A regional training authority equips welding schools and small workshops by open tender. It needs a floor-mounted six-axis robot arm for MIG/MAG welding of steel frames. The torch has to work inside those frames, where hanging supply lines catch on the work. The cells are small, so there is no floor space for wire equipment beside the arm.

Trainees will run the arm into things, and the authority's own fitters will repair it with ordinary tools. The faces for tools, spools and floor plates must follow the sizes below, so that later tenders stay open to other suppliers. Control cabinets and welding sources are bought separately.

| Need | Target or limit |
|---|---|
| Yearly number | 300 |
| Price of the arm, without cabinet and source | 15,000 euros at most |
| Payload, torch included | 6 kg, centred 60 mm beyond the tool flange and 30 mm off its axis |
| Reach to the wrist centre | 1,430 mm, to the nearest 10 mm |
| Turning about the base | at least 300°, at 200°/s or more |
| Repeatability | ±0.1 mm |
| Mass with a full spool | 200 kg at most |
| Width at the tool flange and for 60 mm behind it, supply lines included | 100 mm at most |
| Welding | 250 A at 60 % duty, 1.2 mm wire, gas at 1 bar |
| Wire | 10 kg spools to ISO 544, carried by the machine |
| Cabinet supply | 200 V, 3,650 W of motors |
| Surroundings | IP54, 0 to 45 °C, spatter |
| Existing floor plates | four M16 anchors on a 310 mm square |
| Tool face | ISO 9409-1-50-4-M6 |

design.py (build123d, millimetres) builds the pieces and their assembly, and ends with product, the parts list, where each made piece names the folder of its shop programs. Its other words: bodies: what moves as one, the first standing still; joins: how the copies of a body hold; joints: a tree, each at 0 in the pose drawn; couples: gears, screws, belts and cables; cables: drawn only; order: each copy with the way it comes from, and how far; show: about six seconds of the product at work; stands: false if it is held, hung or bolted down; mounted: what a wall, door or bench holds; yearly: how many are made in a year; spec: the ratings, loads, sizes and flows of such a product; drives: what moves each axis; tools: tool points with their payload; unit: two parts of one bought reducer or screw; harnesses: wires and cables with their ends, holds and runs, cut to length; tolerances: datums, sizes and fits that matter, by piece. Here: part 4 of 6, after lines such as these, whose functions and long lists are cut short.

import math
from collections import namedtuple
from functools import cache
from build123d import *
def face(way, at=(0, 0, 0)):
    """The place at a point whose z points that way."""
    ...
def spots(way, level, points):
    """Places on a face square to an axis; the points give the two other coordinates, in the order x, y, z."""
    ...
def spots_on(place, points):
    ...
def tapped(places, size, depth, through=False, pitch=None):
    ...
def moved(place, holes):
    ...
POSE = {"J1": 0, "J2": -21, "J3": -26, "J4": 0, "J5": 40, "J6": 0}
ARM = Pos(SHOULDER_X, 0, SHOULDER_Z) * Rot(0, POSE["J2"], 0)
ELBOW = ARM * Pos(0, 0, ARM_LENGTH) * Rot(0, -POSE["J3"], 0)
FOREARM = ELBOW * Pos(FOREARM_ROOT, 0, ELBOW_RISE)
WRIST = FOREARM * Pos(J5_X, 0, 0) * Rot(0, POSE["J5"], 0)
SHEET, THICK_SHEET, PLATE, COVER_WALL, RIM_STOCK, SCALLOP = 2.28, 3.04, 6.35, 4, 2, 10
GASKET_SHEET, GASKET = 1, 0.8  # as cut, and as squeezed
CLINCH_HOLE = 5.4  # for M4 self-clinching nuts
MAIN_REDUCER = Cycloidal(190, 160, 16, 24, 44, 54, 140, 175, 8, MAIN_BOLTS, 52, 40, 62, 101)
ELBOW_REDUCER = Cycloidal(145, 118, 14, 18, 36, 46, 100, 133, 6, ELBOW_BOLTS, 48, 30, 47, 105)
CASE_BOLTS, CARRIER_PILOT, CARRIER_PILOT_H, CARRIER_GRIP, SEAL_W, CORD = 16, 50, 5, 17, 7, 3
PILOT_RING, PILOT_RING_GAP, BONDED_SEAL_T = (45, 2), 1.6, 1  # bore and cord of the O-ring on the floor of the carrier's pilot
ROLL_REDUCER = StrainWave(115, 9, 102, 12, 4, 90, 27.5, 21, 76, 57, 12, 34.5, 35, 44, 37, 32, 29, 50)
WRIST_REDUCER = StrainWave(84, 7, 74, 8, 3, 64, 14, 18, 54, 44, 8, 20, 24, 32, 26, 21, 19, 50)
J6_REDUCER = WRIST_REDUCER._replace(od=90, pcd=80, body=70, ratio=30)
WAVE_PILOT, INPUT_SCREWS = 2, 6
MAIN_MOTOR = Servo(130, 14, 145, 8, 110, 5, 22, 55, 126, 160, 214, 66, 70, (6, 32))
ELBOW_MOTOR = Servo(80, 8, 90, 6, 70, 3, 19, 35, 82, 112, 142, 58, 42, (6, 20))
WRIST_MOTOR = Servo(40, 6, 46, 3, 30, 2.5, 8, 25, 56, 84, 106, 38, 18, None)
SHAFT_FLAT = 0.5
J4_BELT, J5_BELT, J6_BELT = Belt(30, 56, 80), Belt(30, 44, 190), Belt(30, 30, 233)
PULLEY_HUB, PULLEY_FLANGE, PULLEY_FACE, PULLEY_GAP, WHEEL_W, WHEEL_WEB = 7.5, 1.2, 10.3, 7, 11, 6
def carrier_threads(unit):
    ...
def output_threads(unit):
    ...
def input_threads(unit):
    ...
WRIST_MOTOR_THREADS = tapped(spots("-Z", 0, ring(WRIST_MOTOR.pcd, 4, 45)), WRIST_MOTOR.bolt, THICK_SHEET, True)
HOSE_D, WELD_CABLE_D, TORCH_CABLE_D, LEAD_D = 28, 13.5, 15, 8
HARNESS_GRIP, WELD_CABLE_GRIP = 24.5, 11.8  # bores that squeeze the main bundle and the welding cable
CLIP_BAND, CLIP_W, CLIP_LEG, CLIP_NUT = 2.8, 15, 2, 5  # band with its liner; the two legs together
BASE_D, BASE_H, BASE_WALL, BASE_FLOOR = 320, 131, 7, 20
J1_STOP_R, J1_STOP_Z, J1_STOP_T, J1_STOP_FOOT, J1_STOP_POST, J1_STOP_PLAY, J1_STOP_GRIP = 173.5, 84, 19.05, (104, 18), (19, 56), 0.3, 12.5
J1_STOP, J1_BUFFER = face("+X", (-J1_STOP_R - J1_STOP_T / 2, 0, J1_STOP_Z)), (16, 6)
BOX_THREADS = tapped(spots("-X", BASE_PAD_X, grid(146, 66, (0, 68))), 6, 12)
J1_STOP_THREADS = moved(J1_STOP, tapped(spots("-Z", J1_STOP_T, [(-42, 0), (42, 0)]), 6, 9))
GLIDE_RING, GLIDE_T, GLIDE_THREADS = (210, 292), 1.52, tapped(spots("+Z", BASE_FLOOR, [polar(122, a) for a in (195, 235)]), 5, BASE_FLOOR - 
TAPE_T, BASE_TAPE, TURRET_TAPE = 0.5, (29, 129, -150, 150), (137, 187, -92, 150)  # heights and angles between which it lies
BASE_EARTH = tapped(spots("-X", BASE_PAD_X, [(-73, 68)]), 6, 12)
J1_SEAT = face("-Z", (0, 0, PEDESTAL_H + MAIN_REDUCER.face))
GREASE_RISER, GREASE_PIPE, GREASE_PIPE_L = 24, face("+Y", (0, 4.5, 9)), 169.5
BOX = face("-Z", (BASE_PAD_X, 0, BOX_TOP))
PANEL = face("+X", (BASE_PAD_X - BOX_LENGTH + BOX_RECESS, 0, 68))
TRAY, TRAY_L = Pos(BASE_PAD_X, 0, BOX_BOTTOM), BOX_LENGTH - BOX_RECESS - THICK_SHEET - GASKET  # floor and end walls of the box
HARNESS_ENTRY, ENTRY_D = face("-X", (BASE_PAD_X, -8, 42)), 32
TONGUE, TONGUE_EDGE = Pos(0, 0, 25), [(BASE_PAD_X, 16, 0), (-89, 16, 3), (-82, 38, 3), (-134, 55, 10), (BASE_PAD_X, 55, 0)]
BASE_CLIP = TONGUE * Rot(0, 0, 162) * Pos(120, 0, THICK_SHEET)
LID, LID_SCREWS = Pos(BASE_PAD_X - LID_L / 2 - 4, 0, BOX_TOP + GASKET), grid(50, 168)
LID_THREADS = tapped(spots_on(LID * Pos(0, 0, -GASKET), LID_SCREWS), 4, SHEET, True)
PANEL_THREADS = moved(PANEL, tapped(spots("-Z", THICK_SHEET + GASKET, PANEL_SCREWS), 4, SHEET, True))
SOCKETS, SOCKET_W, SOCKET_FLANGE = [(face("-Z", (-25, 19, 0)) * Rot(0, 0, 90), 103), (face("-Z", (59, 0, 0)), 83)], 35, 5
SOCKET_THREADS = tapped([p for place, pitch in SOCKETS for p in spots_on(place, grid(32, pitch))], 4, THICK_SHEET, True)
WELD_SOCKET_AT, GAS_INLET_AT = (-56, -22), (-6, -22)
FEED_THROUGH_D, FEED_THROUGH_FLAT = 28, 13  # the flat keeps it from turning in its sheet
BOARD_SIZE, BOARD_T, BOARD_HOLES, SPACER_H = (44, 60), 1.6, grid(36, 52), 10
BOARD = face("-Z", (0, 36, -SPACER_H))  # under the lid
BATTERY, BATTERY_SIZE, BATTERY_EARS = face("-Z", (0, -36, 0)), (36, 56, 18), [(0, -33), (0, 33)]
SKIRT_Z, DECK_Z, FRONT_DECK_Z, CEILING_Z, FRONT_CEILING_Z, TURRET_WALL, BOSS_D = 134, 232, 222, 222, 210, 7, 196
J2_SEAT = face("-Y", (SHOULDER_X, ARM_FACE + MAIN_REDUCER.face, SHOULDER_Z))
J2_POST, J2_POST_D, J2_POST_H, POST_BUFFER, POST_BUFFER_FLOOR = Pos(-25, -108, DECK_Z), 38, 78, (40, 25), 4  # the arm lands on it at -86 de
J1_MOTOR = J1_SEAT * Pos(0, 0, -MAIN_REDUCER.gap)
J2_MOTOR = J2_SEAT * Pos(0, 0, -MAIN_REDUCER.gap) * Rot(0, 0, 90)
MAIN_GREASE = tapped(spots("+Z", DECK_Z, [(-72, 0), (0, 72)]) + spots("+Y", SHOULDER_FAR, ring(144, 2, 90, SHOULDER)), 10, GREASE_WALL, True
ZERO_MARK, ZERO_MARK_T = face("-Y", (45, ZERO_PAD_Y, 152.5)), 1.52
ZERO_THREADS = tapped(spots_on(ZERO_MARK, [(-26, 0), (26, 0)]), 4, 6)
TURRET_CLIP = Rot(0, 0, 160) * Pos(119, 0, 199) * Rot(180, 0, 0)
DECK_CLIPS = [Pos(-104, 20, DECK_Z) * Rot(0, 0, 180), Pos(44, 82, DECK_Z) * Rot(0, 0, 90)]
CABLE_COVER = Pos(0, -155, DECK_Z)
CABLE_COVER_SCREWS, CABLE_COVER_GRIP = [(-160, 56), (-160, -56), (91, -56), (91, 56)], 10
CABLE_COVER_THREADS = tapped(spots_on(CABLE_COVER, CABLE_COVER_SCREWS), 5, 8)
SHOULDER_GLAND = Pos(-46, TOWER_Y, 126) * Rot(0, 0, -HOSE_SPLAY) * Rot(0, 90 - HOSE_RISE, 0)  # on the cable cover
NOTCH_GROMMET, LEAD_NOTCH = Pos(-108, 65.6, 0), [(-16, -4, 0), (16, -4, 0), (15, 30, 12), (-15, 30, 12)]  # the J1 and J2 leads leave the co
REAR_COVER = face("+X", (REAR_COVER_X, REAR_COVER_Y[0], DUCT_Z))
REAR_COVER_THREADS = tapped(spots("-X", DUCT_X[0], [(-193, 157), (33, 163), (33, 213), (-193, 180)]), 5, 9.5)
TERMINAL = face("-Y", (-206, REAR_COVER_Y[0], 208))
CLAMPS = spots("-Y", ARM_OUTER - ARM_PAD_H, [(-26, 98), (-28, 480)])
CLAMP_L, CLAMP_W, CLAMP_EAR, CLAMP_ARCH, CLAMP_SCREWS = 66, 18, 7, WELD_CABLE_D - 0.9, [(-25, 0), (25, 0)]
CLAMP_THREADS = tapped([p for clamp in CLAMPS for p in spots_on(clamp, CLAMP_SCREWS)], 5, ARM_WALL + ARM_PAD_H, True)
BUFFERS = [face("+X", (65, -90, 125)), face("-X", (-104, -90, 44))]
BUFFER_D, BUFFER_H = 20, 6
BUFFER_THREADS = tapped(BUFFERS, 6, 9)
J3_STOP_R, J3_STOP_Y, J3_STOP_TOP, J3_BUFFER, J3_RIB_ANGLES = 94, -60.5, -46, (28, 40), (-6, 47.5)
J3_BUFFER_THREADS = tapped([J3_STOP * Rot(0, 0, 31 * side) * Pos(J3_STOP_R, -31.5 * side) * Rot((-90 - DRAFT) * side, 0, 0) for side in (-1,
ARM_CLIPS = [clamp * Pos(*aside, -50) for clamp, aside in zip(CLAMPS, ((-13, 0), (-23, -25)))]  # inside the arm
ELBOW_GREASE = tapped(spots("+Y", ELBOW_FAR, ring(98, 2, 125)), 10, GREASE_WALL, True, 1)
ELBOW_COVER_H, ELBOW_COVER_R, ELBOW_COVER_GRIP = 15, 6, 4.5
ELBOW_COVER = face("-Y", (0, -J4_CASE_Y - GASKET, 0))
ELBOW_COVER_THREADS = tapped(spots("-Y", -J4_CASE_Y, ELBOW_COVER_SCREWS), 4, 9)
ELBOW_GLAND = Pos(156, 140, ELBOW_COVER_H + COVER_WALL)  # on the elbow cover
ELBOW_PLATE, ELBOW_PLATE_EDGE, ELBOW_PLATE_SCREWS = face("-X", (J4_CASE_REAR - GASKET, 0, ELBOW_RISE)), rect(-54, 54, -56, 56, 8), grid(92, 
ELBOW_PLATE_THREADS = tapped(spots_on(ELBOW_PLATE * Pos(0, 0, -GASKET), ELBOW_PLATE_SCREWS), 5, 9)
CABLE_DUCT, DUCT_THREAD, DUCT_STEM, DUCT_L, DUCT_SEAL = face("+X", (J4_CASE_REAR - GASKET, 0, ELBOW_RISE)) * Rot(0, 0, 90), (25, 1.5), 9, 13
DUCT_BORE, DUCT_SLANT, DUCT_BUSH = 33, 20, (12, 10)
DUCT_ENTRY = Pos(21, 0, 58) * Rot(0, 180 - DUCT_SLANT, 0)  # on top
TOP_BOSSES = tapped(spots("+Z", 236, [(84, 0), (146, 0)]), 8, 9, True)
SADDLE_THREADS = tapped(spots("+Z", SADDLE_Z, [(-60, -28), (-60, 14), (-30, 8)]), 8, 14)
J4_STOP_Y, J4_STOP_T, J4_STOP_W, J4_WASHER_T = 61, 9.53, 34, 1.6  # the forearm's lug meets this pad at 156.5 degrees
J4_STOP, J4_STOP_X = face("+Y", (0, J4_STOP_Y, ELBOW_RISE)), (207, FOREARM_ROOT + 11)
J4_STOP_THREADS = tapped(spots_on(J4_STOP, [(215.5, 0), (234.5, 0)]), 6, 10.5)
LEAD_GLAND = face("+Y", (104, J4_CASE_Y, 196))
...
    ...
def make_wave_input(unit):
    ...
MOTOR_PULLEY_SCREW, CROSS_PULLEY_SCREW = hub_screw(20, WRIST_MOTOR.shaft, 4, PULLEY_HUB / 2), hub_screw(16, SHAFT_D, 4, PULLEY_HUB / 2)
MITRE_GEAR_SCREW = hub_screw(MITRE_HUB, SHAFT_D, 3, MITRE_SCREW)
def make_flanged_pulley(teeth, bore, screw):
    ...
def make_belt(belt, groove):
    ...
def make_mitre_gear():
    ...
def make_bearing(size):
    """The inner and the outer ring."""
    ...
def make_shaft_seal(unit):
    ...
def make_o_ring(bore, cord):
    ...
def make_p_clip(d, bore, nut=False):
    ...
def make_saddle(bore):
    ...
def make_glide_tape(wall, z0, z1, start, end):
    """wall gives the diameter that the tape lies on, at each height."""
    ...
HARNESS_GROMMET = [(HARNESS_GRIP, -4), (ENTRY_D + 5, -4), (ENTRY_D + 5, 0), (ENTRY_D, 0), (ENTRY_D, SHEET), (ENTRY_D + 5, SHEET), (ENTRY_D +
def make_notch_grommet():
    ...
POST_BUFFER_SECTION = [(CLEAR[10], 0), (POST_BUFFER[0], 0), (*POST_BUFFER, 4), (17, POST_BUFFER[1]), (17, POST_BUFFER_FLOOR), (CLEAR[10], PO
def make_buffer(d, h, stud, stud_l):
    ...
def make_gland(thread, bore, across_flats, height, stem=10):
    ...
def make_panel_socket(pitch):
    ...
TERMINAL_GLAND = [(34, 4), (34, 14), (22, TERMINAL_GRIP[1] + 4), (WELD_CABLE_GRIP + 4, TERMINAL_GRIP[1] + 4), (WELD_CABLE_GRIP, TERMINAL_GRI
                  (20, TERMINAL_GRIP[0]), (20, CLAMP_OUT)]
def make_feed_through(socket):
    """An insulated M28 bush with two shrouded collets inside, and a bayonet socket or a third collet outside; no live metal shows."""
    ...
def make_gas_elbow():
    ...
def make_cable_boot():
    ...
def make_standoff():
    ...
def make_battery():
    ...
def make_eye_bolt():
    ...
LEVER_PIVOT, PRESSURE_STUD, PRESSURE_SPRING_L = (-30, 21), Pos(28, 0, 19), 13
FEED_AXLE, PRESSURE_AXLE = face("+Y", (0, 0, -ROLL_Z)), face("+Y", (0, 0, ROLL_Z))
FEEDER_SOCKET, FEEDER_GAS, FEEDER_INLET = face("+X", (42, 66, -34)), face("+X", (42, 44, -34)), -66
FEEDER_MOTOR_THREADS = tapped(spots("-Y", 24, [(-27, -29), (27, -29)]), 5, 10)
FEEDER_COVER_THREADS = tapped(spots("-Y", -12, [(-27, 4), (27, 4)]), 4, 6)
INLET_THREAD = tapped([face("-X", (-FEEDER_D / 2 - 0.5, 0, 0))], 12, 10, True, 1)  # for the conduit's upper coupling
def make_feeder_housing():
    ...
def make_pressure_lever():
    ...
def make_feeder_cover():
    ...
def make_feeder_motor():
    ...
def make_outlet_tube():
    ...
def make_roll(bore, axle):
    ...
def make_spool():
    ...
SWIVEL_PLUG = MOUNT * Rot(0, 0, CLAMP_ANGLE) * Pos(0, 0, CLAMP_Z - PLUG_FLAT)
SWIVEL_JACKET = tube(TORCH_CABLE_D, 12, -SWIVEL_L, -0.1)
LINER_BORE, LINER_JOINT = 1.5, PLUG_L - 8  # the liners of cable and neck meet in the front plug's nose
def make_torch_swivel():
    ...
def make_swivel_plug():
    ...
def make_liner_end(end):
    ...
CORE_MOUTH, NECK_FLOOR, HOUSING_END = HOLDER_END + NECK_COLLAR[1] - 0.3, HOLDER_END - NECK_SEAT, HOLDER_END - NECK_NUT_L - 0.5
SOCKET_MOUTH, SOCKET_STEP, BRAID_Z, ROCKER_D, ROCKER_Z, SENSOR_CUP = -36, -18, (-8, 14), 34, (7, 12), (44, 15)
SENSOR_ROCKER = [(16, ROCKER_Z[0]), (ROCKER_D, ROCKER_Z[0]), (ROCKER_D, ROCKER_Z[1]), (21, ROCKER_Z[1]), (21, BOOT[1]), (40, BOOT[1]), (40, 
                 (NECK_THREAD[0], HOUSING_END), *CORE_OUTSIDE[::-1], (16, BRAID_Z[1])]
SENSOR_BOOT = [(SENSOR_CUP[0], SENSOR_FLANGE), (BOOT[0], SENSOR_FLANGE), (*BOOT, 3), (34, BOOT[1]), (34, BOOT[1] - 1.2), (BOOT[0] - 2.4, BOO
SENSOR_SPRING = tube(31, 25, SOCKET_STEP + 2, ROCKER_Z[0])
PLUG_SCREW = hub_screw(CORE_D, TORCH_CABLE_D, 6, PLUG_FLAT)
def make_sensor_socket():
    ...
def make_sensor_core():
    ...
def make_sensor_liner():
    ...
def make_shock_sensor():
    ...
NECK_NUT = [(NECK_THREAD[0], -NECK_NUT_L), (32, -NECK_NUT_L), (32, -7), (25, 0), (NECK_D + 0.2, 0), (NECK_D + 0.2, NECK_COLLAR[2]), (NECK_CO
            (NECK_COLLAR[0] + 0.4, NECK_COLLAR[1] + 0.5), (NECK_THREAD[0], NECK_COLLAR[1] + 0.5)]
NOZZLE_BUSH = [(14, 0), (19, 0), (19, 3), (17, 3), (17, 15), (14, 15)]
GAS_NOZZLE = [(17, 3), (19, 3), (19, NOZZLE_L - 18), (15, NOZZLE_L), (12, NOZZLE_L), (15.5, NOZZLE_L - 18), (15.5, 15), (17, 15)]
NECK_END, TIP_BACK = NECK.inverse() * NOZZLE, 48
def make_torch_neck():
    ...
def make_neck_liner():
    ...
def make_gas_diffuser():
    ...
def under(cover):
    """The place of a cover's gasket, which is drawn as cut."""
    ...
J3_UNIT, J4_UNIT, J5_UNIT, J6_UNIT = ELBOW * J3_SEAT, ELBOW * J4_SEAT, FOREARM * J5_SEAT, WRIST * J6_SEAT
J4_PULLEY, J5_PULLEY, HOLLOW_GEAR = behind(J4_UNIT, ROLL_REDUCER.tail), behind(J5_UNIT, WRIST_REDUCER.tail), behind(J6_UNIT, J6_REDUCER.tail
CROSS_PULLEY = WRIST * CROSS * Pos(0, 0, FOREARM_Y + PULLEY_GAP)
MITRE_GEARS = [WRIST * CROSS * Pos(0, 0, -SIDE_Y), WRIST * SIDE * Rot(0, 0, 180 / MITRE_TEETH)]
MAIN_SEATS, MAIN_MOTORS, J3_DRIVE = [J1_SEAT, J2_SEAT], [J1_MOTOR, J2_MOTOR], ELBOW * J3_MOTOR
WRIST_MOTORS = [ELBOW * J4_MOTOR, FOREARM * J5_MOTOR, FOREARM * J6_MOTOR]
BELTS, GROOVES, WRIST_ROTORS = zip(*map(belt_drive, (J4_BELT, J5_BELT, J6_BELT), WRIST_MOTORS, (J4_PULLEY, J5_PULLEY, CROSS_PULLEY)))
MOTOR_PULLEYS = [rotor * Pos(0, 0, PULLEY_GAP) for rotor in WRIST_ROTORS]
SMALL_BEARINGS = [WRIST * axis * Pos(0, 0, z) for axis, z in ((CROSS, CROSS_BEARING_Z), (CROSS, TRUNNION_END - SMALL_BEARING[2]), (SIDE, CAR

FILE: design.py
SHIMS = [MITRE_GEARS[0] * Pos(0, 0, MITRE_BACK), CROSS_PULLEY * Pos(0, 0, -SHIM), MITRE_GEARS[1] * Pos(0, 0, MITRE_BACK)]
SUPPORT = WRIST * CROSS * Pos(0, 0, FORK_Y)
HOSE_CLIPS = [ARM * clip for clip in ARM_CLIPS]
BRACKET_CLIP = ELBOW * FEEDER_BRACKET * FEEDER_CLIP
GLANDS = [CABLE_COVER * SHOULDER_GLAND, ELBOW * ELBOW_COVER * ELBOW_GLAND]
MOTOR_SOCKET, SIGNAL_SOCKET = (PANEL * place for place, _ in SOCKETS)
WELD_SOCKET, GAS_INLET = (PANEL * p for p in spots("-Z", 0, [WELD_SOCKET_AT, GAS_INLET_AT]))
LOCK_NUTS = [behind(WELD_SOCKET, THICK_SHEET), behind(TERMINAL, SHEET)]
CLINCH_NUTS = [behind(p, SHEET) for p in LID_THREADS.places + PANEL_THREADS.places]
EARTH, LOCK_WASHER_T = BASE_EARTH.places[0] * Pos(0, 0, SHEET), 0.7
GREASE_PLUGS = MAIN_GREASE.places + moved(ELBOW, ELBOW_GREASE).places + moved(WRIST, WRIST_GREASE).places
J3_BUFFERS = moved(ARM, J3_BUFFER_THREADS).places
J1_BUFFERS = [J1_STOP * place for place in (J1_BUFFER_THREAD.places[0], behind(J1_BUFFER_THREAD.places[0], J1_STOP_POST[0]))]
RIM_SEAL = [(BASE_D - 11, BASE_H), (BASE_D - 3, BASE_H), (BASE_D - 3, BASE_H + 1), (BASE_D - 7, BASE_H + 1.2), (BASE_D - 3, SKIRT_Z + 0.2), (BASE_D - 5, SKIRT_Z + 0.2), (BASE_D - 11, BASE_H + 1.2)]
COUPLING, COUPLING_H, COUPLING_STEM = GUIDE * COUPLING_THREAD.places[0] * Pos(0, 0, COUPLING_FOOT[1]), 20, COUPLING_FOOT[1] + 10
CABLE_BOOT = ELBOW * POWER_BLOCK * BLOCK_MOUTH
FRONT_PLUG, REAR_PLUG = CABLE_PLUGS = [WRIST * SWIVEL_PLUG, ELBOW * POWER_BLOCK * BLOCK_PLUG * Rot(0, 0, -90)]
LEAD_ENTRY = ELBOW * CABLE_DUCT * DUCT_ENTRY
GAS_ELBOW = ELBOW * POWER_BLOCK * GAS_PORT.places[0]
SPOOL = SPINDLE * Pos(0, 0, HUB_Z + HUB_FLANGE[1])
BLOCK_GLAND = ELBOW * POWER_BLOCK * WELD_ENTRY
CYCLOIDALS = [(MAIN_REDUCER, J1_SEAT), (MAIN_REDUCER, J2_SEAT), (ELBOW_REDUCER, J3_UNIT)]

Screws = namedtuple("Screws", "body standard d length places")


def screwed(body, frame, threads, grip, length, standard="ISO4762", pick=slice(None)):
    """Screws in these threads, with their heads grip above the mouths."""
    return Screws(body, standard, threads.d, length, [frame * p * Pos(0, 0, grip) for p in threads.places[pick]])


def set_screw(body, frame, thread, tip_r, length):
    """A set screw in a hub, run in until its tip is tip_r from the axis."""
    return screwed(body, frame, thread, tip_r + length - thread.places[0].position.X, length, "ISO4026")


def clip_screws(body, clips, d, length):
    return Screws(body, "ISO4762", 6, length, [clip * Pos(clip_reach(d), 0, CLIP_LEG) for clip in clips])


def gear_screw(body, place, unit, motor, length):
    return screwed(body, place, shaft_thread(motor), input_gear_end(unit) + BONDED_SEAL_T - motor.shaft_l, length)


SCREWS = {
    "J1 carrier bolt": screwed("base", J1_SEAT, carrier_threads(MAIN_REDUCER), CARRIER_GRIP, 30),
    "J1 stop screw": screwed("base", Pos(), J1_STOP_THREADS, J1_STOP_GRIP, 20),
    "Glide ring screw": screwed("base", Pos(), GLIDE_THREADS, GLIDE_T, 10, "ISO7380"),
    "Base clip screw": screwed("base", TONGUE, BASE_CLIP_THREADS, CLIP_LEG, 6, "ISO7380"),
    "Earth screw": Screws("base", "ISO4762", 6, 12, [EARTH * Pos(0, 0, LOCK_WASHER_T)]),
    "Box screw": screwed("base", Pos(), BOX_THREADS, SHEET, 12),
    "Connector plate screw": screwed("base", Pos(), PANEL_THREADS, THICK_SHEET + GASKET, 10, "ISO7380"),
    "Socket screw": screwed("base", PANEL, SOCKET_THREADS, SOCKET_FLANGE, 8),
    "Lid screw": screwed("base", Pos(), LID_THREADS, SHEET + GASKET, 8, "ISO7380"),
    "Battery screw": Screws("base", "ISO7380", 3, 10, moved(LID, BATTERY_HOLES).places),
    "Spacer screw": Screws("base", "ISO7380", 3, 6, moved(LID, SPACER_HOLES).places),
    "Board screw": Screws("base", "ISO7380", 3, 6, spots_on(LID * BOARD * Pos(0, 0, BOARD_T), BOARD_HOLES)),
    "J1 case bolt": screwed("turret", Pos(), J1_CASE_THREADS, MAIN_REDUCER.flange, 35),
    "J2 case bolt": screwed("turret", Pos(), J2_CASE_THREADS, MAIN_REDUCER.flange, 35),
    "J1 motor bolt": screwed("turret", Pos(), J1_MOTOR_THREADS, MAIN_MOTOR.flange, 25),
    "J2 motor bolt": screwed("turret", Pos(), J2_MOTOR_THREADS, MAIN_MOTOR.flange, 25),

    "J1 gear screw": gear_screw("J1 rotor", J1_MOTOR, MAIN_REDUCER, MAIN_MOTOR, 50),
    "J2 gear screw": gear_screw("J2 rotor", J2_MOTOR, MAIN_REDUCER, MAIN_MOTOR, 50),
    "Turret clip screw": Screws("turret", "ISO4762", 6, 40, TURRET_CLIP_HOLE.places),
    "J2 post screw": screwed("turret", Pos(), J2_POST_THREAD, J2_POST_H + POST_BUFFER_FLOOR, 100),
    "Deck clip screw": clip_screws("turret", DECK_CLIPS, LEAD_D, 10),
    "Zero mark screw": screwed("turret", Pos(), ZERO_THREADS, ZERO_MARK_T, 6, "ISO7380"),
    "Cable cover screw": screwed("turret", Pos(), CABLE_COVER_THREADS, CABLE_COVER_GRIP, 16),
    "Rear cover screw": screwed("turret", Pos(), REAR_COVER_THREADS, SHEET, 10),
    "Stand bolt": screwed("turret", Pos(), STAND_THREADS, PLATE, 16),
    "Guide arm screw": screwed("turret", Pos(), GUIDE_THREADS, GUIDE_T, 12),
    "Spindle bolt": screwed("turret", SPINDLE, SPINDLE_THREAD, PLATE, 20),
    "J2 carrier bolt": Screws("lower arm", "ISO4762", 8, 30, moved(ARM, J2_CARRIER_HOLES).places),
    "J3 carrier bolt": Screws("lower arm", "ISO4762", 8, 30, moved(ARM, J3_CARRIER_HOLES).places),
    "Arm clip screw": clip_screws("lower arm", HOSE_CLIPS, HOSE_D, 12),
    "Clamp screw": screwed("lower arm", ARM, CLAMP_THREADS, CLAMP_EAR, 16),
    "J3 case bolt": screwed("elbow", ELBOW, J3_CASE_THREADS, ELBOW_REDUCER.flange, 30),
    "J3 motor bolt": screwed("elbow", ELBOW, J3_MOTOR_THREADS, ELBOW_MOTOR.flange, 20),
    "J3 gear screw": gear_screw("J3 rotor", J3_DRIVE, ELBOW_REDUCER, ELBOW_MOTOR, 60),
    "J4 housing screw": screwed("elbow", ELBOW, J4_THREADS, ROLL_REDUCER.flange, 20),
    "J4 motor screw": screwed("elbow", WRIST_MOTORS[0], WRIST_MOTOR_THREADS, WRIST_MOTOR.flange, 10),
    "J4 bracket screw": screwed("elbow", ELBOW, J4_BRACKET_THREADS, THICK_SHEET, 10),
    "J4 set screw": set_screw("J4 rotor", MOTOR_PULLEYS[0], MOTOR_PULLEY_SCREW, WRIST_MOTOR.shaft / 2 - SHAFT_FLAT, 6),
    "J4 pulley screw": screwed("J4 input", J4_UNIT, input_threads(ROLL_REDUCER), WHEEL_WEB, 10),
    "Elbow cover screw": screwed("elbow", ELBOW, ELBOW_COVER_THREADS, ELBOW_COVER_GRIP + GASKET, 12),
    "Rear plate screw": screwed("elbow", ELBOW, ELBOW_PLATE_THREADS, THICK_SHEET + GASKET, 10),
    "Accessory screw": screwed("elbow", ELBOW, TOP_BOSSES, 0, 10),
    "Feeder bracket bolt": screwed("elbow", ELBOW, SADDLE_THREADS, PLATE, 16, pick=slice(2)),
    "Feeder screw": screwed("elbow", ELBOW * FEEDER, FEEDER_THREADS, PLATE, 20),
    "Feeder motor screw": screwed("elbow", ELBOW * FEEDER, FEEDER_MOTOR_THREADS, 16, 25),
    "Feeder cover screw": screwed("elbow", ELBOW * FEEDER, FEEDER_COVER_THREADS, 3, 8),
    "Bracket clip screw": clip_screws("elbow", [BRACKET_CLIP], LEAD_D, 10),
    "Boot screw": screwed("elbow", ELBOW * POWER_BLOCK, CABLE_BOOT_THREAD, CABLE_BOOT_EAR, 8),
    "Rear plug screw": set_screw("elbow", REAR_PLUG, PLUG_SCREW, TORCH_CABLE_D / 2 - SHAFT_FLAT, 12),
    "Power screw": screwed("elbow", ELBOW * POWER_BLOCK, FERRULE_SCREW, FERRULE_SCREW_LIFT, 12),
    "Block set screw": screwed("elbow", ELBOW * POWER_BLOCK, POWER_SET_SCREW, OUTLET_D / 2 + 12 - BLOCK_Z[1], 12, "ISO4026"),
    "Stand-off screw": screwed("elbow", ELBOW * STANDOFF, STANDOFF_FOOT, PLATE, 20),
    "Block screw": screwed("elbow", ELBOW * STANDOFF, STANDOFF_HEAD, BLOCK_T, 45),
    "J4 stop screw": screwed("elbow", ELBOW, J4_STOP_THREADS, J4_STOP_T + J4_WASHER_T, 20),
    "J5 stop screw": screwed("forearm", FOREARM, J5_STOP_THREADS, PRONG_WALL, 25),
    "J4 output screw": screwed("forearm", J4_UNIT, output_threads(ROLL_REDUCER), ROOT_GRIP, 20),
    "J5 housing screw": screwed("forearm", FOREARM, J5_THREADS, WRIST_REDUCER.flange, 14),
    "J5 motor screw": screwed("forearm", WRIST_MOTORS[1], WRIST_MOTOR_THREADS, WRIST_MOTOR.flange, 10),
    "J6 motor screw": screwed("forearm", WRIST_MOTORS[2], WRIST_MOTOR_THREADS, WRIST_MOTOR.flange, 10),
    "Motor plate screw": screwed("forearm", FOREARM, MOTOR_PLATE_THREADS, THICK_SHEET, 10),
    "Forearm cover screw": screwed("forearm", FOREARM, FOREARM_COVER_THREADS, FOREARM_COVER_GRIP + GASKET, 12),
    "J5 set screw": set_screw("J5 rotor", MOTOR_PULLEYS[1], MOTOR_PULLEY_SCREW, WRIST_MOTOR.shaft / 2 - SHAFT_FLAT, 6),
    "J6 set screw": set_screw("J6 rotor", MOTOR_PULLEYS[2], MOTOR_PULLEY_SCREW, WRIST_MOTOR.shaft / 2 - SHAFT_FLAT, 6),
    "J5 pulley screw": screwed("J5 input", J5_UNIT, input_threads(WRIST_REDUCER), WHEEL_WEB, 10),
    "J5 output screw": screwed("wrist", WRIST, tapped(spots("-Y", EAR_Y - WAVE_PILOT, EAR_SCREWS), 4, 0), EAR_HOLES.depth, 16),
    "J6 housing screw": screwed("wrist", WRIST, J6_THREADS, J6_REDUCER.flange, 14),
    "Trunnion screw": screwed("wrist", WRIST, TRUNNION_THREADS, TRUNNION_HOLES.depth, 35),
    "Sleeve set screw": screwed("wrist", WRIST, CARTRIDGE_THREAD, CARTRIDGE_NECK[0] / 2 + 6 - SIDE_Y - EAR_Y, 6, "ISO4026"),
    "Cross gear set screw": set_screw("cross shaft", MITRE_GEARS[0], MITRE_GEAR_SCREW, SHAFT_D / 2 - SHAFT_FLAT, 3),
    "Cross pulley set screw": set_screw("cross shaft", CROSS_PULLEY, CROSS_PULLEY_SCREW, SHAFT_D / 2 - SHAFT_FLAT, 6),
    "Side gear set screw": set_screw("pinion shaft", MITRE_GEARS[1], MITRE_GEAR_SCREW, SHAFT_D / 2 - SHAFT_FLAT, 3),
    "Hollow gear screw": screwed("J6 input", J6_UNIT, input_threads(J6_REDUCER), GEAR_W, 12),
    "Flange screw": Screws("flange", "ISO4762", 4, 12, moved(WRIST * FLANGE, FLANGE_PASSES).places),
    "Mount screw": screwed("flange", WRIST * FLANGE, FLANGE_THREADS, INSULATOR_T + MOUNT_GRIP + BUSH_HEAD[1], 25),
    "Sensor screw": screwed("flange", WRIST * MOUNT, MOUNT_THREADS, SENSOR_FLANGE, 12),
    "Plug clamp screw": set_screw("flange", FRONT_PLUG, PLUG_SCREW, TORCH_CABLE_D / 2 - SHAFT_FLAT, 6),
    "Spool driver screw": screwed("spool", SPINDLE * Pos(0, 0, HUB_Z), HUB_PIN_THREAD, HUB_PIN[1], 16),
}
# Every screw that rides on the arm takes medium thread lock, but for these: they sit in or on plastics.
UNLOCKED = ("Feeder screw", "Feeder cover screw", "Spool driver screw", "Boot screw", "J4 stop screw", "J5 stop screw")


def screws(name):
    _, standard, d, length, places = SCREWS[name]
    return [place * make_screw(standard, d, length) for place in places]


def each(places, part):
    return [place * part for place in places]


if __name__ == "__main__":
    small_inner, small_outer = make_bearing(SMALL_BEARING)
    support_inner, support_outer = make_bearing(SUPPORT_BEARING)
    assembly = Compound(children=[
        Pos() * make_base(),  # Base-1
        BOX * make_connector_box(),  # Connector box-1
        TRAY * make_box_tray(),  # Box tray-1
        TONGUE * make_harness_tongue(),  # Harness tongue-1
        HARNESS_ENTRY * round_part(HARNESS_GROMMET),  # Harness grommet-1
        under(behind(PANEL, -THICK_SHEET)) * make_connector_gasket(),  # Connector gasket-1
        PANEL * make_connector_plate(),  # Connector plate-1
        LID * make_battery_lid(),  # Battery lid-1
        under(LID) * make_lid_gasket(),  # Lid gasket-1
        LID * BOARD * make_battery_board(),  # Battery board-1
        *each(spots_on(LID * BOARD * Pos(0, 0, -SPACER_H), BOARD_HOLES), make_nut(3, 5.5, SPACER_H)),  # Board spacer
        LID * BATTERY * make_battery(),  # Encoder battery-1
        *each(spots_on(LID * BATTERY * Pos(0, 0, 3), BATTERY_EARS), make_nut(3, 5.5, 2.4, 1.6)),  # Battery nut
        *each(CLINCH_NUTS, round_part([(4, -0.9), (CLINCH_HOLE, -0.9), (CLINCH_HOLE, 0), (7.9, 0), (7.9, 2), (4, 2)])),  # Clinch nut
        MOTOR_SOCKET * make_panel_socket(SOCKETS[0][1]),  # Motor socket-1
        SIGNAL_SOCKET * make_panel_socket(SOCKETS[1][1]),  # Panel socket-1
        WELD_SOCKET * make_feed_through(True),  # Welding socket-1
        TERMINAL * make_feed_through(False),  # Welding terminal-1
        TERMINAL * round_part(TERMINAL_GLAND),  # Terminal gland-1
        *each(LOCK_NUTS, make_nut(FEED_THROUGH_D, 34, 6)),  # Bush nut
        GAS_INLET * make_gland(12, 4, 15, 20),  # Gas inlet-1
        behind(GAS_INLET, THICK_SHEET) * make_nut(12, 14, 2),  # Gas inlet nut-1
        EARTH * round_part(tube(11, 6.4, 0, LOCK_WASHER_T)),  # Earth lock washer-1
        *each(J3_BUFFERS, make_buffer(*J3_BUFFER, J3_BUFFER_THREADS.d, 9)),  # J3 buffer
        J1_STOP * make_j1_stop(),  # J1 stop-1
        *each(J1_BUFFERS, make_buffer(*J1_BUFFER, J1_BUFFER_THREAD.d, 7)),  # J1 buffer
        Pos() * round_part(RIM_SEAL),  # Rim seal-1
        Pos(0, 0, BASE_FLOOR) * make_glide_ring(),  # Glide ring-1
        Pos() * make_glide_tape(ring_wall, *BASE_TAPE),  # Base glide tape-1
        Pos() * make_glide_tape(lambda z: BASE_D - 2 * TURRET_WALL, *TURRET_TAPE),  # Turret glide tape-1
        BASE_CLIP * make_saddle(HARNESS_GRIP),  # Harness clip-1
        TURRET_CLIP * make_p_clip(HOSE_D, HARNESS_GRIP, nut=True),  # Turret clip-1
        *each(HOSE_CLIPS, make_p_clip(HOSE_D, 26.5)),  # Conduit clip
        Pos() * make_turret(),  # Turret-1
        *each(MAIN_SEATS, make_cycloidal_case(MAIN_REDUCER)),  # Main reducer case
        *each([J1_SEAT, J2_SEAT * Rot(0, 0, -POSE["J2"])], make_cycloidal_carrier(MAIN_REDUCER, MAIN_MOTOR)),  # Main reducer carrier
        *each(MAIN_MOTORS, make_input_gear(MAIN_REDUCER, MAIN_MOTOR)),  # Main input gear
        *each([p * Pos(0, 0, -7) for p in MAIN_SEATS], make_o_ring(MAIN_REDUCER.body - 5, CORD)),  # Main O-ring
        *each([p * Pos(0, 0, unit.face - CARRIER_PILOT_H - PILOT_RING_GAP / 2) for unit, p in CYCLOIDALS], make_o_ring(*PILOT_RING)),  # Carrier O-ring
        *each([p * Pos(0, 0, input_gear_end(unit) - unit.gap) for unit, p in CYCLOIDALS], round_part(tube(11, 6.7, 0, BONDED_SEAL_T))),  # Bonded seal
        *each([p * Pos(0, 0, MAIN_MOTOR.pilot_h + 2) for p in MAIN_MOTORS], make_shaft_seal(MAIN_REDUCER)),  # Main shaft seal
        *each(MAIN_MOTORS, make_motor_stator(MAIN_MOTOR)),  # Main motor stator
        *each(MAIN_MOTORS, make_motor_rotor(MAIN_MOTOR)),  # Main motor rotor
        *each(MAIN_MOTORS, make_motor_brake(MAIN_MOTOR)),  # Main motor brake
        *each(MAIN_MOTORS, make_motor_encoder(MAIN_MOTOR)),  # Main motor encoder
        *each([p * key_place(MAIN_MOTOR) for p in MAIN_MOTORS], make_key(MAIN_MOTOR)),  # Main motor key
        *each(GREASE_PLUGS, make_screw("DIN906", 10, 8)),  # Grease plug
        Pos() * make_grease_riser(),  # Grease riser-1
        GREASE_PIPE * round_part([(5, 0), (10, 0), (10, GREASE_PIPE_L), (6, GREASE_PIPE_L), (6, GREASE_PIPE_L - 7), (5, GREASE_PIPE_L - 7)]),  # Grease pipe-1
        GREASE_PIPE * Pos(0, 0, GREASE_PIPE_L) * round_part([(0, -5.5), (6, -5.5), (6, 0), (8, 0), (8, 3), (4.5, 5), (6.5, 7), (6.5, 8), (3, 10), (0, 10)]),  # Grease nipple-1
        J2_POST * make_j2_post(),  # J2 post-1
        J2_POST * Pos(0, 0, J2_POST_H) * round_part(POST_BUFFER_SECTION),  # Post buffer-1
        ZERO_MARK * make_zero_mark(),  # Zero mark-1
        CABLE_COVER * make_cable_cover(),  # Cable cover-1
        CABLE_COVER * NOTCH_GROMMET * make_notch_grommet(),  # Notch grommet-1
        *each(GLANDS, make_gland(32, HOSE_D, 35, 20)),  # Conduit gland
        *each(DECK_CLIPS, make_p_clip(LEAD_D, 7.5)),  # Lead clip
        BRACKET_CLIP * make_p_clip(LEAD_D, 9),  # Feeder lead clip-1
        REAR_COVER * make_rear_turret_cover(),  # Rear turret cover-1
        ARM * make_lower_arm(),  # Lower arm-1
        *each([ARM * p for p in CLAMPS], make_cable_clamp()),  # Cable clamp
        *each([ARM * p for p in BUFFERS], make_buffer(BUFFER_D, BUFFER_H, BUFFER_THREADS.d, 8)),  # J2 buffer
        ELBOW * make_elbow_housing(),  # Elbow housing-1
        J3_UNIT * make_cycloidal_case(ELBOW_REDUCER),  # J3 reducer case-1
        J3_UNIT * Rot(0, 0, -POSE["J3"]) * make_cycloidal_carrier(ELBOW_REDUCER, ELBOW_MOTOR),  # J3 reducer carrier-1
        J3_DRIVE * make_input_gear(ELBOW_REDUCER, ELBOW_MOTOR),  # J3 input gear-1
        J3_UNIT * Pos(0, 0, -7) * make_o_ring(ELBOW_REDUCER.body - 5, CORD),  # J3 O-ring-1
        J3_DRIVE * Pos(0, 0, ELBOW_MOTOR.pilot_h + 2) * make_shaft_seal(ELBOW_REDUCER),  # J3 shaft seal-1
        J3_DRIVE * make_motor_stator(ELBOW_MOTOR),  # J3 motor stator-1
        J3_DRIVE * make_motor_rotor(ELBOW_MOTOR),  # J3 motor rotor-1
        J3_DRIVE * make_motor_brake(ELBOW_MOTOR),  # J3 motor brake-1
        J3_DRIVE * make_motor_encoder(ELBOW_MOTOR),  # J3 motor encoder-1
        J3_DRIVE * key_place(ELBOW_MOTOR) * make_key(ELBOW_MOTOR),  # J3 motor key-1
        J4_UNIT * make_wave_housing(ROLL_REDUCER),  # J4 reducer housing-1
        J4_UNIT * make_wave_output(ROLL_REDUCER),  # J4 reducer output-1
        J4_UNIT * make_wave_input(ROLL_REDUCER),  # J4 wave generator-1
        J4_PULLEY * make_j4_pulley(),  # J4 pulley-1
        WRIST_MOTORS[0] * make_j4_motor_bracket(),  # J4 motor bracket-1
        *each(WRIST_MOTORS, make_motor_stator(WRIST_MOTOR)),  # Wrist motor stator
        *each(WRIST_ROTORS, make_motor_rotor(WRIST_MOTOR)),  # Wrist motor rotor
        *each(WRIST_MOTORS, make_motor_brake(WRIST_MOTOR)),  # Wrist motor brake
        *each(WRIST_MOTORS, make_motor_encoder(WRIST_MOTOR)),  # Wrist motor encoder
        *each(MOTOR_PULLEYS, make_flanged_pulley(J4_BELT.driver, WRIST_MOTOR.shaft, MOTOR_PULLEY_SCREW)),  # Motor pulley
        BELTS[0] * make_belt(J4_BELT, GROOVES[0]),  # J4 belt-1
        BELTS[1] * make_belt(J5_BELT, GROOVES[1]),  # J5 belt-1
        BELTS[2] * make_belt(J6_BELT, GROOVES[2]),  # J6 belt-1
        J4_UNIT * Pos(0, 0, ROLL_REDUCER.face) * make_cable_sleeve(),  # Cable sleeve-1
        ELBOW * ELBOW_COVER * make_elbow_cover(),  # Elbow cover-1
        ELBOW * under(ELBOW_COVER) * make_elbow_gasket(),  # Elbow gasket-1
        ELBOW * under(ELBOW_PLATE) * make_rear_plate_gasket(),  # Rear plate gasket-1
        ELBOW * ELBOW_PLATE * make_elbow_rear_plate(),  # Elbow rear plate-1
        ELBOW * CABLE_DUCT * make_cable_duct(),  # Cable duct-1
        ELBOW * CABLE_DUCT * round_part(tube(DUCT_SEAL[0] + 0.2, SLEEVE_D, DUCT_L - 0.5 - DUCT_SEAL[1], DUCT_L - 0.5)),  # Duct seal-1
        ELBOW * behind(CABLE_DUCT, THICK_SHEET) * make_nut(DUCT_THREAD[0], 30, 5),  # Duct nut-1
        LEAD_ENTRY * round_part(tube(DUCT_BUSH[0] + 0.3, WRIST_LEAD_D, -DUCT_BUSH[1], 0)),  # Lead bush-1
        ELBOW * LEAD_GLAND * make_gland(20, 12, 24, 22),  # Lead gland-1
        ELBOW * J4_STOP * make_j4_stop(),  # J4 stop-1
        *each(moved(ELBOW * J4_STOP, J4_STOP_HOLES).places, round_part(tube(18, 6.4, 0, J4_WASHER_T))),  # J4 stop washer
        FOREARM * make_forearm(),  # Forearm-1
        *each([FOREARM * p for p in J5_STOPS], make_j5_stop()),  # J5 stop
        FOREARM * LEAD_BUSH * round_part([(WRIST_LEAD_D, -4), (14, -9), (20, -9), (22, -7), (LEAD_BUSH_D, -7), (LEAD_BUSH_D, 0), (24, 0), (24, 2), (WRIST_LEAD_D, 2)]),  # Lead grommet-1
        *each(WRIST_MOTORS[1:], make_motor_plate()),  # Motor plate
        FOREARM * NEAR_COVER * make_near_forearm_cover(),  # Near forearm cover-1

        FOREARM * FAR_COVER * make_far_forearm_cover(),  # Far forearm cover-1
        *each([FOREARM * under(face("-Y", (0, y, 0))) for y in (-FOREARM_Y - GASKET, FOREARM_Y)], make_forearm_gasket()),  # Forearm gasket
        J5_UNIT * make_wave_housing(WRIST_REDUCER),  # J5 reducer housing-1
        J5_UNIT * Rot(0, 0, -POSE["J5"]) * make_wave_output(WRIST_REDUCER),  # J5 reducer output-1
        J5_UNIT * make_wave_input(WRIST_REDUCER),  # J5 wave generator-1
        J6_UNIT * make_wave_housing(J6_REDUCER),  # J6 reducer housing-1
        J6_UNIT * Rot(0, 0, FLANGE_CLOCK) * make_wave_output(J6_REDUCER),  # J6 reducer output-1
        J6_UNIT * make_wave_input(J6_REDUCER),  # J6 wave generator-1
        J5_PULLEY * make_j5_pulley(),  # J5 pulley-1
        WRIST * make_wrist_housing(),  # Wrist housing-1
        WRIST * face("+X") * make_wrist_tube(),  # Wrist tube-1
        WRIST * CROSS * make_trunnion(),  # Trunnion-1
        SUPPORT * support_inner,  # Support bearing inner ring-1
        SUPPORT * support_outer,  # Support bearing outer ring-1
        *each(SMALL_BEARINGS, small_inner),  # Shaft bearing inner ring
        *each(SMALL_BEARINGS, small_outer),  # Shaft bearing outer ring
        *each(SHIMS, round_part(tube(8.5, SHAFT_D + 0.1, 0, SHIM))),  # Shim
        WRIST * CROSS * make_cross_shaft(),  # Cross shaft-1
        CROSS_PULLEY * make_flanged_pulley(J6_BELT.driven, SHAFT_D, CROSS_PULLEY_SCREW),  # Cross shaft pulley-1
        *each(MITRE_GEARS, make_mitre_gear()),  # Mitre gear
        WRIST * SIDE * make_pinion_sleeve(),  # Pinion sleeve-1
        MITRE_GEARS[1] * make_pinion_shaft(),  # Pinion shaft-1
        HOLLOW_GEAR * make_hollow_gear(),  # Hollow gear-1
        WRIST * FLANGE * make_tool_flange(),  # Tool flange-1
        WRIST * FLANGE * round_part(tube(FLANGE_SEAL[0] + 0.2, WRIST_TUBE_D, 1, 1 + FLANGE_SEAL[1])),  # Flange seal-1
        WRIST * FLANGE * Pos(*FLANGE_DOWEL, FLANGE_T + DOWEL_IN_DISC - DOWEL_L) * round_part(tube(6, 0, 0, DOWEL_L)),  # Flange dowel-1
        WRIST * MOUNT * Pos(*MOUNT_DOWEL, -DOWEL_IN_DISC) * round_part(tube(6, 0, 0, DOWEL_L)),  # Flange dowel-2
        *each(moved(WRIST * MOUNT, MOUNT_PASSES).places, round_part([(6.2, -BUSH_L), (BUSH_D, -BUSH_L), (BUSH_D, 0), (BUSH_HEAD[0], 0), BUSH_HEAD, (6.2, BUSH_HEAD[1])])),  # Insulating bush
        WRIST * INSULATOR * make_insulating_disc(),  # Insulating disc-1
        WRIST * MOUNT * make_torch_mount(),  # Torch mount-1
        WRIST * MOUNT * MOUNT_WINDOW.places[0] * round_part(tube(MOUNT_WINDOW.d + 0.2, 0, -5, -0.5)),  # Window cap-1
        WRIST * SENSOR * Pos(*SENSOR_DOWEL, -6) * round_part(tube(4, 0, 0, 10)),  # Sensor dowel-1
        *each(CABLE_PLUGS, make_torch_swivel()),  # Torch swivel
        *each(CABLE_PLUGS, round_part(SWIVEL_JACKET)),  # Swivel jacket
        *each(CABLE_PLUGS, make_swivel_plug()),  # Swivel plug
        *each([p * Pos(0, 0, sum(PLUG_GROOVE) / 2) for p in CABLE_PLUGS], make_o_ring(*PLUG_RING)),  # Plug O-ring
        FRONT_PLUG * make_liner_end(LINER_JOINT),  # Liner nose-1
        WRIST * SENSOR * make_shock_sensor(),  # Shock sensor-1
        WRIST * SENSOR * make_sensor_liner(),  # Sensor liner-1
        WRIST * SENSOR * make_sensor_socket(),  # Sensor socket-1
        WRIST * SENSOR * round_part(tube(12, GAS_BORE, *BRAID_Z)),  # Sensor braid-1
        WRIST * SENSOR * round_part(SENSOR_SPRING),  # Sensor spring-1
        WRIST * SENSOR * round_part(SENSOR_ROCKER),  # Sensor rocker-1
        WRIST * SENSOR * make_sensor_core(),  # Sensor core-1
        WRIST * SENSOR * Pos(0, 0, NECK_FLOOR - GAS_RING_GAP / 2) * make_o_ring(*GAS_RING),  # Gas O-ring-1
        WRIST * SENSOR * round_part(SENSOR_BOOT),  # Sensor boot-1
        WRIST * NECK * make_torch_neck(),  # Torch neck-1
        WRIST * NECK * make_neck_liner(),  # Neck liner-1
        WRIST * NECK * round_part(NECK_NUT),  # Neck nut-1
        WRIST * NOZZLE * make_gas_diffuser(),  # Gas diffuser-1
        WRIST * NOZZLE * round_part([(1.4, TIP_BACK), (6, TIP_BACK), (6, 56), (8, 56), (8, NOZZLE_L - 6), (4, NOZZLE_L + 2), (1.4, NOZZLE_L + 2)]),  # Contact tip-1
        WRIST * NOZZLE * round_part(NOZZLE_BUSH),  # Nozzle insulator-1
        WRIST * NOZZLE * round_part(GAS_NOZZLE),  # Gas nozzle-1
        ELBOW * FEEDER_BRACKET * make_feeder_bracket(),  # Feeder bracket-1
        ELBOW * SADDLE_THREADS.places[2] * Pos(0, 0, PLATE) * make_eye_bolt(),  # Eye bolt-1
        ELBOW * FEEDER * make_feeder_housing(),  # Feeder housing-1
        ELBOW * FEEDER * make_feeder_cover(),  # Feeder cover-1
        ELBOW * FEEDER * make_feeder_motor(),  # Feeder gear motor-1
        ELBOW * FEEDER * FEED_AXLE * make_roll(0, 23.8),  # Feed roll-1
        ELBOW * FEEDER * PRESSURE_AXLE * make_roll(10.1, 0),  # Pressure roll-1
        ELBOW * FEEDER * make_pressure_lever(),  # Pressure lever-1
        ELBOW * FEEDER * PRESSURE_STUD * round_part(tube(9, 5.8, 0, PRESSURE_SPRING_L)),  # Pressure spring-1
        ELBOW * FEEDER * PRESSURE_STUD * Pos(0, 0, PRESSURE_SPRING_L) * round_part(tube(14, 4, 0, 6)),  # Pressure knob-1
        ELBOW * FEEDER * face("+X") * make_outlet_tube(),  # Feeder outlet tube-1
        ELBOW * FEEDER * INLET_THREAD.places[0] * make_gland(12, 3, 17, INLET_THREAD.places[0].position.X - FEEDER_INLET),  # Inlet coupling-1
        ELBOW * POWER_BLOCK * make_power_block(),  # Power block-1
        ELBOW * STANDOFF * make_standoff(),  # Stand-off insulator-1
        GAS_ELBOW * make_gas_elbow(),  # Gas elbow-1
        ELBOW * POWER_BLOCK * OUTLET_FLOOR * Pos(0, 0, -LINER_RING_SEAT[1] / 2) * make_o_ring(*LINER_RING),  # Liner O-ring-1
        *each(SCREWS["Power screw"].places + SCREWS["Block screw"].places, round_part([(12.6, 0), (17, 0), (17, 10, 2), (0, 10), (0, 8), (12.6, 8)])),  # Terminal cap
        BLOCK_GLAND * make_gland(20, WELD_CABLE_GRIP, 24, 18, WELD_GLAND_STEM),  # Block gland-1
        CABLE_BOOT * make_cable_boot(),  # Torch cable boot-1
        REAR_PLUG * make_liner_end(PLUG_L - PLUG_SEAT + 2 * BLOCK_HALF - OUTLET_SEAT + LINER_SEAT - 0.5),  # Liner end-1
        STAND * make_spool_stand(),  # Spool stand-1
        GUIDE * make_guide_arm(),  # Guide arm-1
        COUPLING * make_gland(12, 3, 17, COUPLING_H, COUPLING_STEM),  # Conduit coupling-1
        COUPLING * round_part([(12, -COUPLING_FOOT[1]), (COUPLING_FOOT[0], -COUPLING_FOOT[1]), (COUPLING_FOOT[0], 0, 2), (12, 0)]),  # Coupling foot-1
        SPINDLE * make_spool_spindle(),  # Spool spindle-1
        SPINDLE * Pos(0, 0, BRAKE_Z) * round_part(tube(BRAKE_D, 21, 0, BRAKE_T)),  # Brake washer-1
        SPINDLE * Pos(0, 0, HUB_Z) * make_spool_hub(),  # Spool hub-1
        SPOOL * Pos(HUB_PIN_R, 0) * round_part(tube(HUB_PIN[0], 5.3, 0, HUB_PIN[1])),  # Spool driver bush-1
        SPINDLE * Pos(0, 0, SPINDLE_COLLAR[1]) * make_brake_spring(),  # Brake spring-1
        SPINDLE * Pos(0, 0, SPINDLE_JOURNAL) * round_part(tube(24, 13, 0, WASHER_T)),  # Spindle washer-1
        SPINDLE * Pos(0, 0, SPINDLE_JOURNAL + WASHER_T) * make_nut(12, 18, 10.8, 3.6),  # Spindle nut-1
        SPOOL * make_spool(),  # Spool-1
        SPOOL * round_part(tube(COIL_D, SPOOL_CORE_D, 5, SPOOL_W - 5)),  # Wire coil-1
        SPOOL * Pos(0, 0, SPOOL_W) * make_spool_nut(),  # Spool nut-1
        *screws("J1 carrier bolt"),  # J1 carrier bolt
        *screws("J1 stop screw"),  # J1 stop screw
        *screws("Glide ring screw"),  # Glide ring screw
        *screws("Base clip screw"),  # Base clip screw
        *screws("Earth screw"),  # Earth screw
        *screws("Box screw"),  # Box screw
        *screws("Connector plate screw"),  # Connector plate screw
        *screws("Socket screw"),  # Socket screw
        *screws("Lid screw"),  # Lid screw
        *screws("Battery screw"),  # Battery screw
        *screws("Spacer screw"),  # Spacer screw
        *screws("Board screw"),  # Board screw
        *screws("J1 case bolt"),  # J1 case bolt, thread lock
        *screws("J2 case bolt"),  # J2 case bolt, thread lock
        *screws("J1 motor bolt"),  # J1 motor bolt, thread lock
        *screws("J2 motor bolt"),  # J2 motor bolt, thread lock
        *screws("J1 gear screw"),  # J1 gear screw, thread lock
        *screws("J2 gear screw"),  # J2 gear screw, thread lock
        *screws("Turret clip screw"),  # Turret clip screw, thread lock
        *screws("J2 post screw"),  # J2 post screw, thread lock
        *screws("Deck clip screw"),  # Deck clip screw, thread lock
        *screws("Zero mark screw"),  # Zero mark screw, thread lock
        *screws("Cable cover screw"),  # Cable cover screw, thread lock
        *screws("Rear cover screw"),  # Rear cover screw, thread lock
        *screws("Stand bolt"),  # Stand bolt, thread lock
        *screws("Guide arm screw"),  # Guide arm screw, thread lock
        *screws("Spindle bolt"),  # Spindle bolt, thread lock
        *screws("J2 carrier bolt"),  # J2 carrier bolt, thread lock
        *screws("J3 carrier bolt"),  # J3 carrier bolt, thread lock
        *screws("Arm clip screw"),  # Arm clip screw, thread lock
        *screws("Clamp screw"),  # Clamp screw, thread lock
        *screws("J3 case bolt"),  # J3 case bolt, thread lock
        *screws("J3 motor bolt"),  # J3 motor bolt, thread lock
        *screws("J3 gear screw"),  # J3 gear screw, thread lock
        *screws("J4 housing screw"),  # J4 housing screw, thread lock
        *screws("J4 motor screw"),  # J4 motor screw, thread lock
        *screws("J4 bracket screw"),  # J4 bracket screw, thread lock
        *screws("J4 set screw"),  # J4 set screw, thread lock
        *screws("J4 pulley screw"),  # J4 pulley screw, thread lock
        *screws("Elbow cover screw"),  # Elbow cover screw, thread lock
        *screws("Rear plate screw"),  # Rear plate screw, thread lock
        *screws("Accessory screw"),  # Accessory screw, thread lock
        *screws("Feeder bracket bolt"),  # Feeder bracket bolt, thread lock
        *screws("Feeder screw"),  # Feeder screw
        *screws("Feeder motor screw"),  # Feeder motor screw, thread lock
        *screws("Feeder cover screw"),  # Feeder cover screw
        *screws("Bracket clip screw"),  # Bracket clip screw, thread lock
        *screws("Boot screw"),  # Boot screw
        *screws("Rear plug screw"),  # Rear plug screw, thread lock
        *screws("Power screw"),  # Power screw, thread lock
        *screws("Block set screw"),  # Block set screw, thread lock
        *screws("Stand-off screw"),  # Stand-off screw, thread lock
        *screws("Block screw"),  # Block screw, thread lock
        *screws("J4 stop screw"),  # J4 stop screw
        *screws("J5 stop screw"),  # J5 stop screw
        *screws("J4 output screw"),  # J4 output screw, thread lock
        *screws("J5 housing screw"),  # J5 housing screw, thread lock
        *screws("J5 motor screw"),  # J5 motor screw, thread lock
        *screws("J6 motor screw"),  # J6 motor screw, thread lock
        *screws("Motor plate screw"),  # Motor plate screw, thread lock
        *screws("Forearm cover screw"),  # Forearm cover screw, thread lock
        *screws("J5 set screw"),  # J5 set screw, thread lock
        *screws("J6 set screw"),  # J6 set screw, thread lock
        *screws("J5 pulley screw"),  # J5 pulley screw, thread lock
        *screws("J5 output screw"),  # J5 output screw, thread lock
        *screws("J6 housing screw"),  # J6 housing screw, thread lock
        *screws("Trunnion screw"),  # Trunnion screw, thread lock
        *screws("Sleeve set screw"),  # Sleeve set screw, thread lock
        *screws("Cross gear set screw"),  # Cross gear set screw, thread lock
        *screws("Cross pulley set screw"),  # Cross pulley set screw, thread lock
        *screws("Side gear set screw"),  # Side gear set screw, thread lock
        *screws("Hollow gear screw"),  # Hollow gear screw, thread lock
        *screws("Flange screw"),  # Flange screw, thread lock
        *screws("Mount screw"),  # Mount screw, thread lock
        *screws("Sensor screw"),  # Sensor screw, thread lock
        *screws("Plug clamp screw"),  # Plug clamp screw, thread lock
        *screws("Spool driver screw"),  # Spool driver screw
    ])


# ================================================================ wiring
def plug(on, by, place, **more):
    return {"on": on, "by": by, "at": place.position, "out": heading(place), "row": heading(place, (0, 1, 0)), **more}


def lug(on, size, stud, out, **more):
    return {"on": on, "by": f"ring M{size}", "at": stud.position, "out": out, "row": heading(stud), **more}


def clipped(name, place, d, **more):
    return {"by": name, "at": point(place, 0, 0, d / 2 + CLIP_BAND), "along": heading(place, (0, 1, 0)), **more}


def gripped(name, place, z, **more):
    return {"by": name, "at": point(place, 0, 0, z), "along": heading(place), **more}


def sleeved(*via):
    return {"via": list(via), "cover": "sleeve"}


def breakout(frame, at, along):
    return {"at": point(frame, *at), "along": heading(frame, along)}


def led(frame, *points):
    return [point(frame, *p) for p in points]


# copy of the motor, its place, wire size, amps of a phase and of the brake
MOTORS = [("Main", 1, MAIN_MOTOR, J1_MOTOR, "1.5 mm2", 8.5, 0.8), ("Main", 2, MAIN_MOTOR, J2_MOTOR, "1.5 mm2", 8.5, 0.8), ("J3", 1, ELBOW_MOTOR, J3_DRIVE, "AWG20", 4.4, 0.4),
          *[("Wrist", k, WRIST_MOTOR, place, "AWG22", 0.9, 0.25) for k, place in enumerate(WRIST_MOTORS, 1)]]
# The phases of J1 and J2 take the motor socket's six 40 A contacts, and each of J3 takes two 10 A contacts and two wires
PHASE_PINS = {1: [[f"X1P.{k}"] for k in (1, 2, 3)], 2: [[f"X1P.{k}"] for k in (4, 5, 6)], 3: [[f"X1.{k}", f"X1.{k + 6}"] for k in (7, 8, 9)]}
ENCODER_CORES = [("+5V", "red", 0.15), ("0V", "black", 0.15), ("SD+", "blue", 0.02), ("SD-", "white", 0.02), ("SCREEN", "grey", 0)]
# The leads of J5 and J6 part at these two plug pairs inside the elbow's cover
WRIST_PLUGS = {"XM": ("Micro-Fit 2x6", -5), "XE": ("Micro-Fit 2x7", -31)}
ENDS, WIRES, CABLES = ({"Manipulator": kind(), "Wrist leads": kind()} for kind in (dict, list, list))
for name, (by, y) in WRIST_PLUGS.items():
    place = ELBOW * face("-X", (116, y, 219)) * Rot(0, 0, 90)
    ENDS["Manipulator"][name] = plug("Elbow housing-1", by, behind(place, 0), mates=f"Wrist leads.{name}")
    ENDS["Wrist leads"][name] = plug("Elbow housing-1", by, place, mates=f"Manipulator.{name}")


def wire_motor(harness, axis, power, signal, backup):
    """Each of the three is a pair of (end, the pin before its first)."""
    size, amps, brake_amps = MOTORS[axis - 1][4:]
    cores = [("U", size, "red", amps), ("V", size, "white", amps), ("W", size, "black", amps), ("PE", size, "green-yellow", 0), ("BK+", "AWG24", "orange", brake_amps), ("BK-", "AWG24", "blue", brake_amps)]
    for pin, (net, gauge, colour, load) in enumerate(cores, 1):
        source, motor = (f"{end}.{first + pin}" for end, first in power)
        sources = PHASE_PINS[axis][pin - 1] if axis in PHASE_PINS and pin <= 3 else [source]
        WIRES[harness] += [[f"J{axis} {net}", source, motor, f"{gauge} {colour} PTFE flex", load / len(sources)] for source in sources]
    WIRES[harness] += [[net, *[f"{end}.{first + pin}" for end, first in backup], f"AWG26 {colour} PTFE flex", 0.001] for pin, net, colour in ((1, f"BAT{axis}", "violet"), (2, "GND", "grey"))]
    CABLES[harness].append({"kind": "4x0.14 screened twisted robot cable", "d": 3.4, "from": signal[0][0], "to": signal[1][0],
                            "cores": [[f"J{axis} {net}", *[str(first + pin) for _, first in signal], colour, load] for pin, (net, colour, load) in enumerate(ENCODER_CORES, 1)]})


for axis, (kind, copy, motor, place, *_) in enumerate(MOTORS, 1):
    power, encoder = {MAIN_MOTOR: ("M23 6", "M12 8"), ELBOW_MOTOR: ("M17 7", "M12 8"), WRIST_MOTOR: ("Micro-Fit 2x3", "JST GH 7")}[motor]
    marked, ends = {"fitted_in_place": True, "keyed": f"sleeve J{axis}, and its lead reaches no other motor"}, ENDS["Manipulator" if axis < 5 else "Wrist leads"]
    ends[f"M{axis}"] = plug(f"{kind} motor {'brake' if motor.key else 'stator'}-{copy}", power, place * power_socket(motor), **marked)
    ends[f"E{axis}"] = plug(f"{kind} motor encoder-{copy}", encoder, place * encoder_socket(motor), **marked)
    at_base, at_motor = [("X1", 6 * axis - 6), ("X2", 5 * axis - 5), ("backup", 2 * axis - 2)], [(f"M{axis}", 0), (f"E{axis}", 0), (f"E{axis}", 5)]
    at_elbow = [("XM", 6 * (axis - 5)), ("XE", 7 * (axis - 5)), ("XE", 7 * (axis - 5) + 5)]
    wire_motor("Manipulator", axis, *zip(at_base, at_motor if axis < 5 else at_elbow))
    if axis >= 5:
        wire_motor("Wrist leads", axis, *zip(at_elbow, at_motor))

FEEDER_CORES = [("FEED+", "AWG20 brown", 2.5), ("FEED-", "AWG20 blue", 2.5), ("VALVE+", "AWG24 yellow", 0.2), ("VALVE-", "AWG24 green", 0.2)]
FEEDER_SIGNALS = [("FEED 5V", "red", 0.05), ("FEED 0V", "black", 0.05), ("FEED PULSE", "pink", 0.01), ("FEED SCREEN", "grey", 0)]
SHOCK_SIGNALS = [("SHOCK1", "brown", 0.02), ("SHOCK2", "blue", 0.02), ("SHOCK SCREEN", "grey", 0)]
WELD_AMPS = 195  # 250 A for six tenths of the time
HOSE = "grey conduit 20"
BOX_TAILS = [("X1P", 205, [(-250, -15, 88), (-225, -60, 85), (-235, -80, 55), (-245, -45, 28)]), ("X1", 195, [(-255, -25, 88), (-235, 25, 85), (-240, 50, 58), (-238, 15, 42)]),
             ("X2", 205, [(-235, 72, 66), (-210, 70, 35), (-238, 35, 22)]), ("backup", 190, [(-240, 60, 80), (-262, 25, 62)]),
             ("weld in", 205, [(-235, -58, 50), (-217, -50, 76), (-238, -34, 98), (-262, -18, 76), (-240, -8, 46)]), ("gas in", 195, [(-258, 15, 35), (-255, 55, 22), (-222, 40, 18)])]
INLET = ELBOW * FEEDER * face("-X", (FEEDER_INLET, 0, 0))

# The controller and the welding source stand in cabinets of their own, and all rails come from them through the base's sockets:
#   X1  six servo drivers, 200 V three-phase: J1 and J2 8.5 A (25 A peak) on 1.5 mm2, J3 4.4 A (13 A) on two AWG20, J4 to J6 0.9 A (2.8 A) on AWG22;
#       six brake outputs, 24 V, 0.8, 0.4 and 0.25 A on AWG24; protective earth to each motor and to the base.
#       The base's earth wire goes to the socket's leading earth contact, here called pin 37
#       The cabinet's stop button drops the drivers' contactor and the brake outputs.
#   X2  six encoder inputs, 5 V 0.15 A and RS-485 on screened twisted pairs; feeder driver 24 V 2.5 A and its encoder; gas valve 24 V 0.2 A; shock sensor input.
#       Every signal cable is screened, and each screen has its own pin, earthed in the cabinet.
#   Battery board  3.6 V, 50 uA to each encoder.
#   Welding socket  250 A on two 35 mm2 in the bundle, on 50 mm2 in free air to the power block, and on through the torch cable; the work carries the return.
HARNESSES = [
    # Drawn in through the base's window and the turret's duct with three clips loose on it; these are then screwed down from outside.
    # Its tails pass the connector box's grommet, in which the bundle is sealed with mastic, and it is clamped on the box's tongue before that goes into the base.
    # The tails are long enough for the connector plate and the rear turret cover to be wired 100 mm off their seats.
    # The cable cover and the elbow cover are threaded on as it goes, and hang on the conduit until they are screwed down.
    {"name": "Manipulator", "after": "Lead grommet-1",
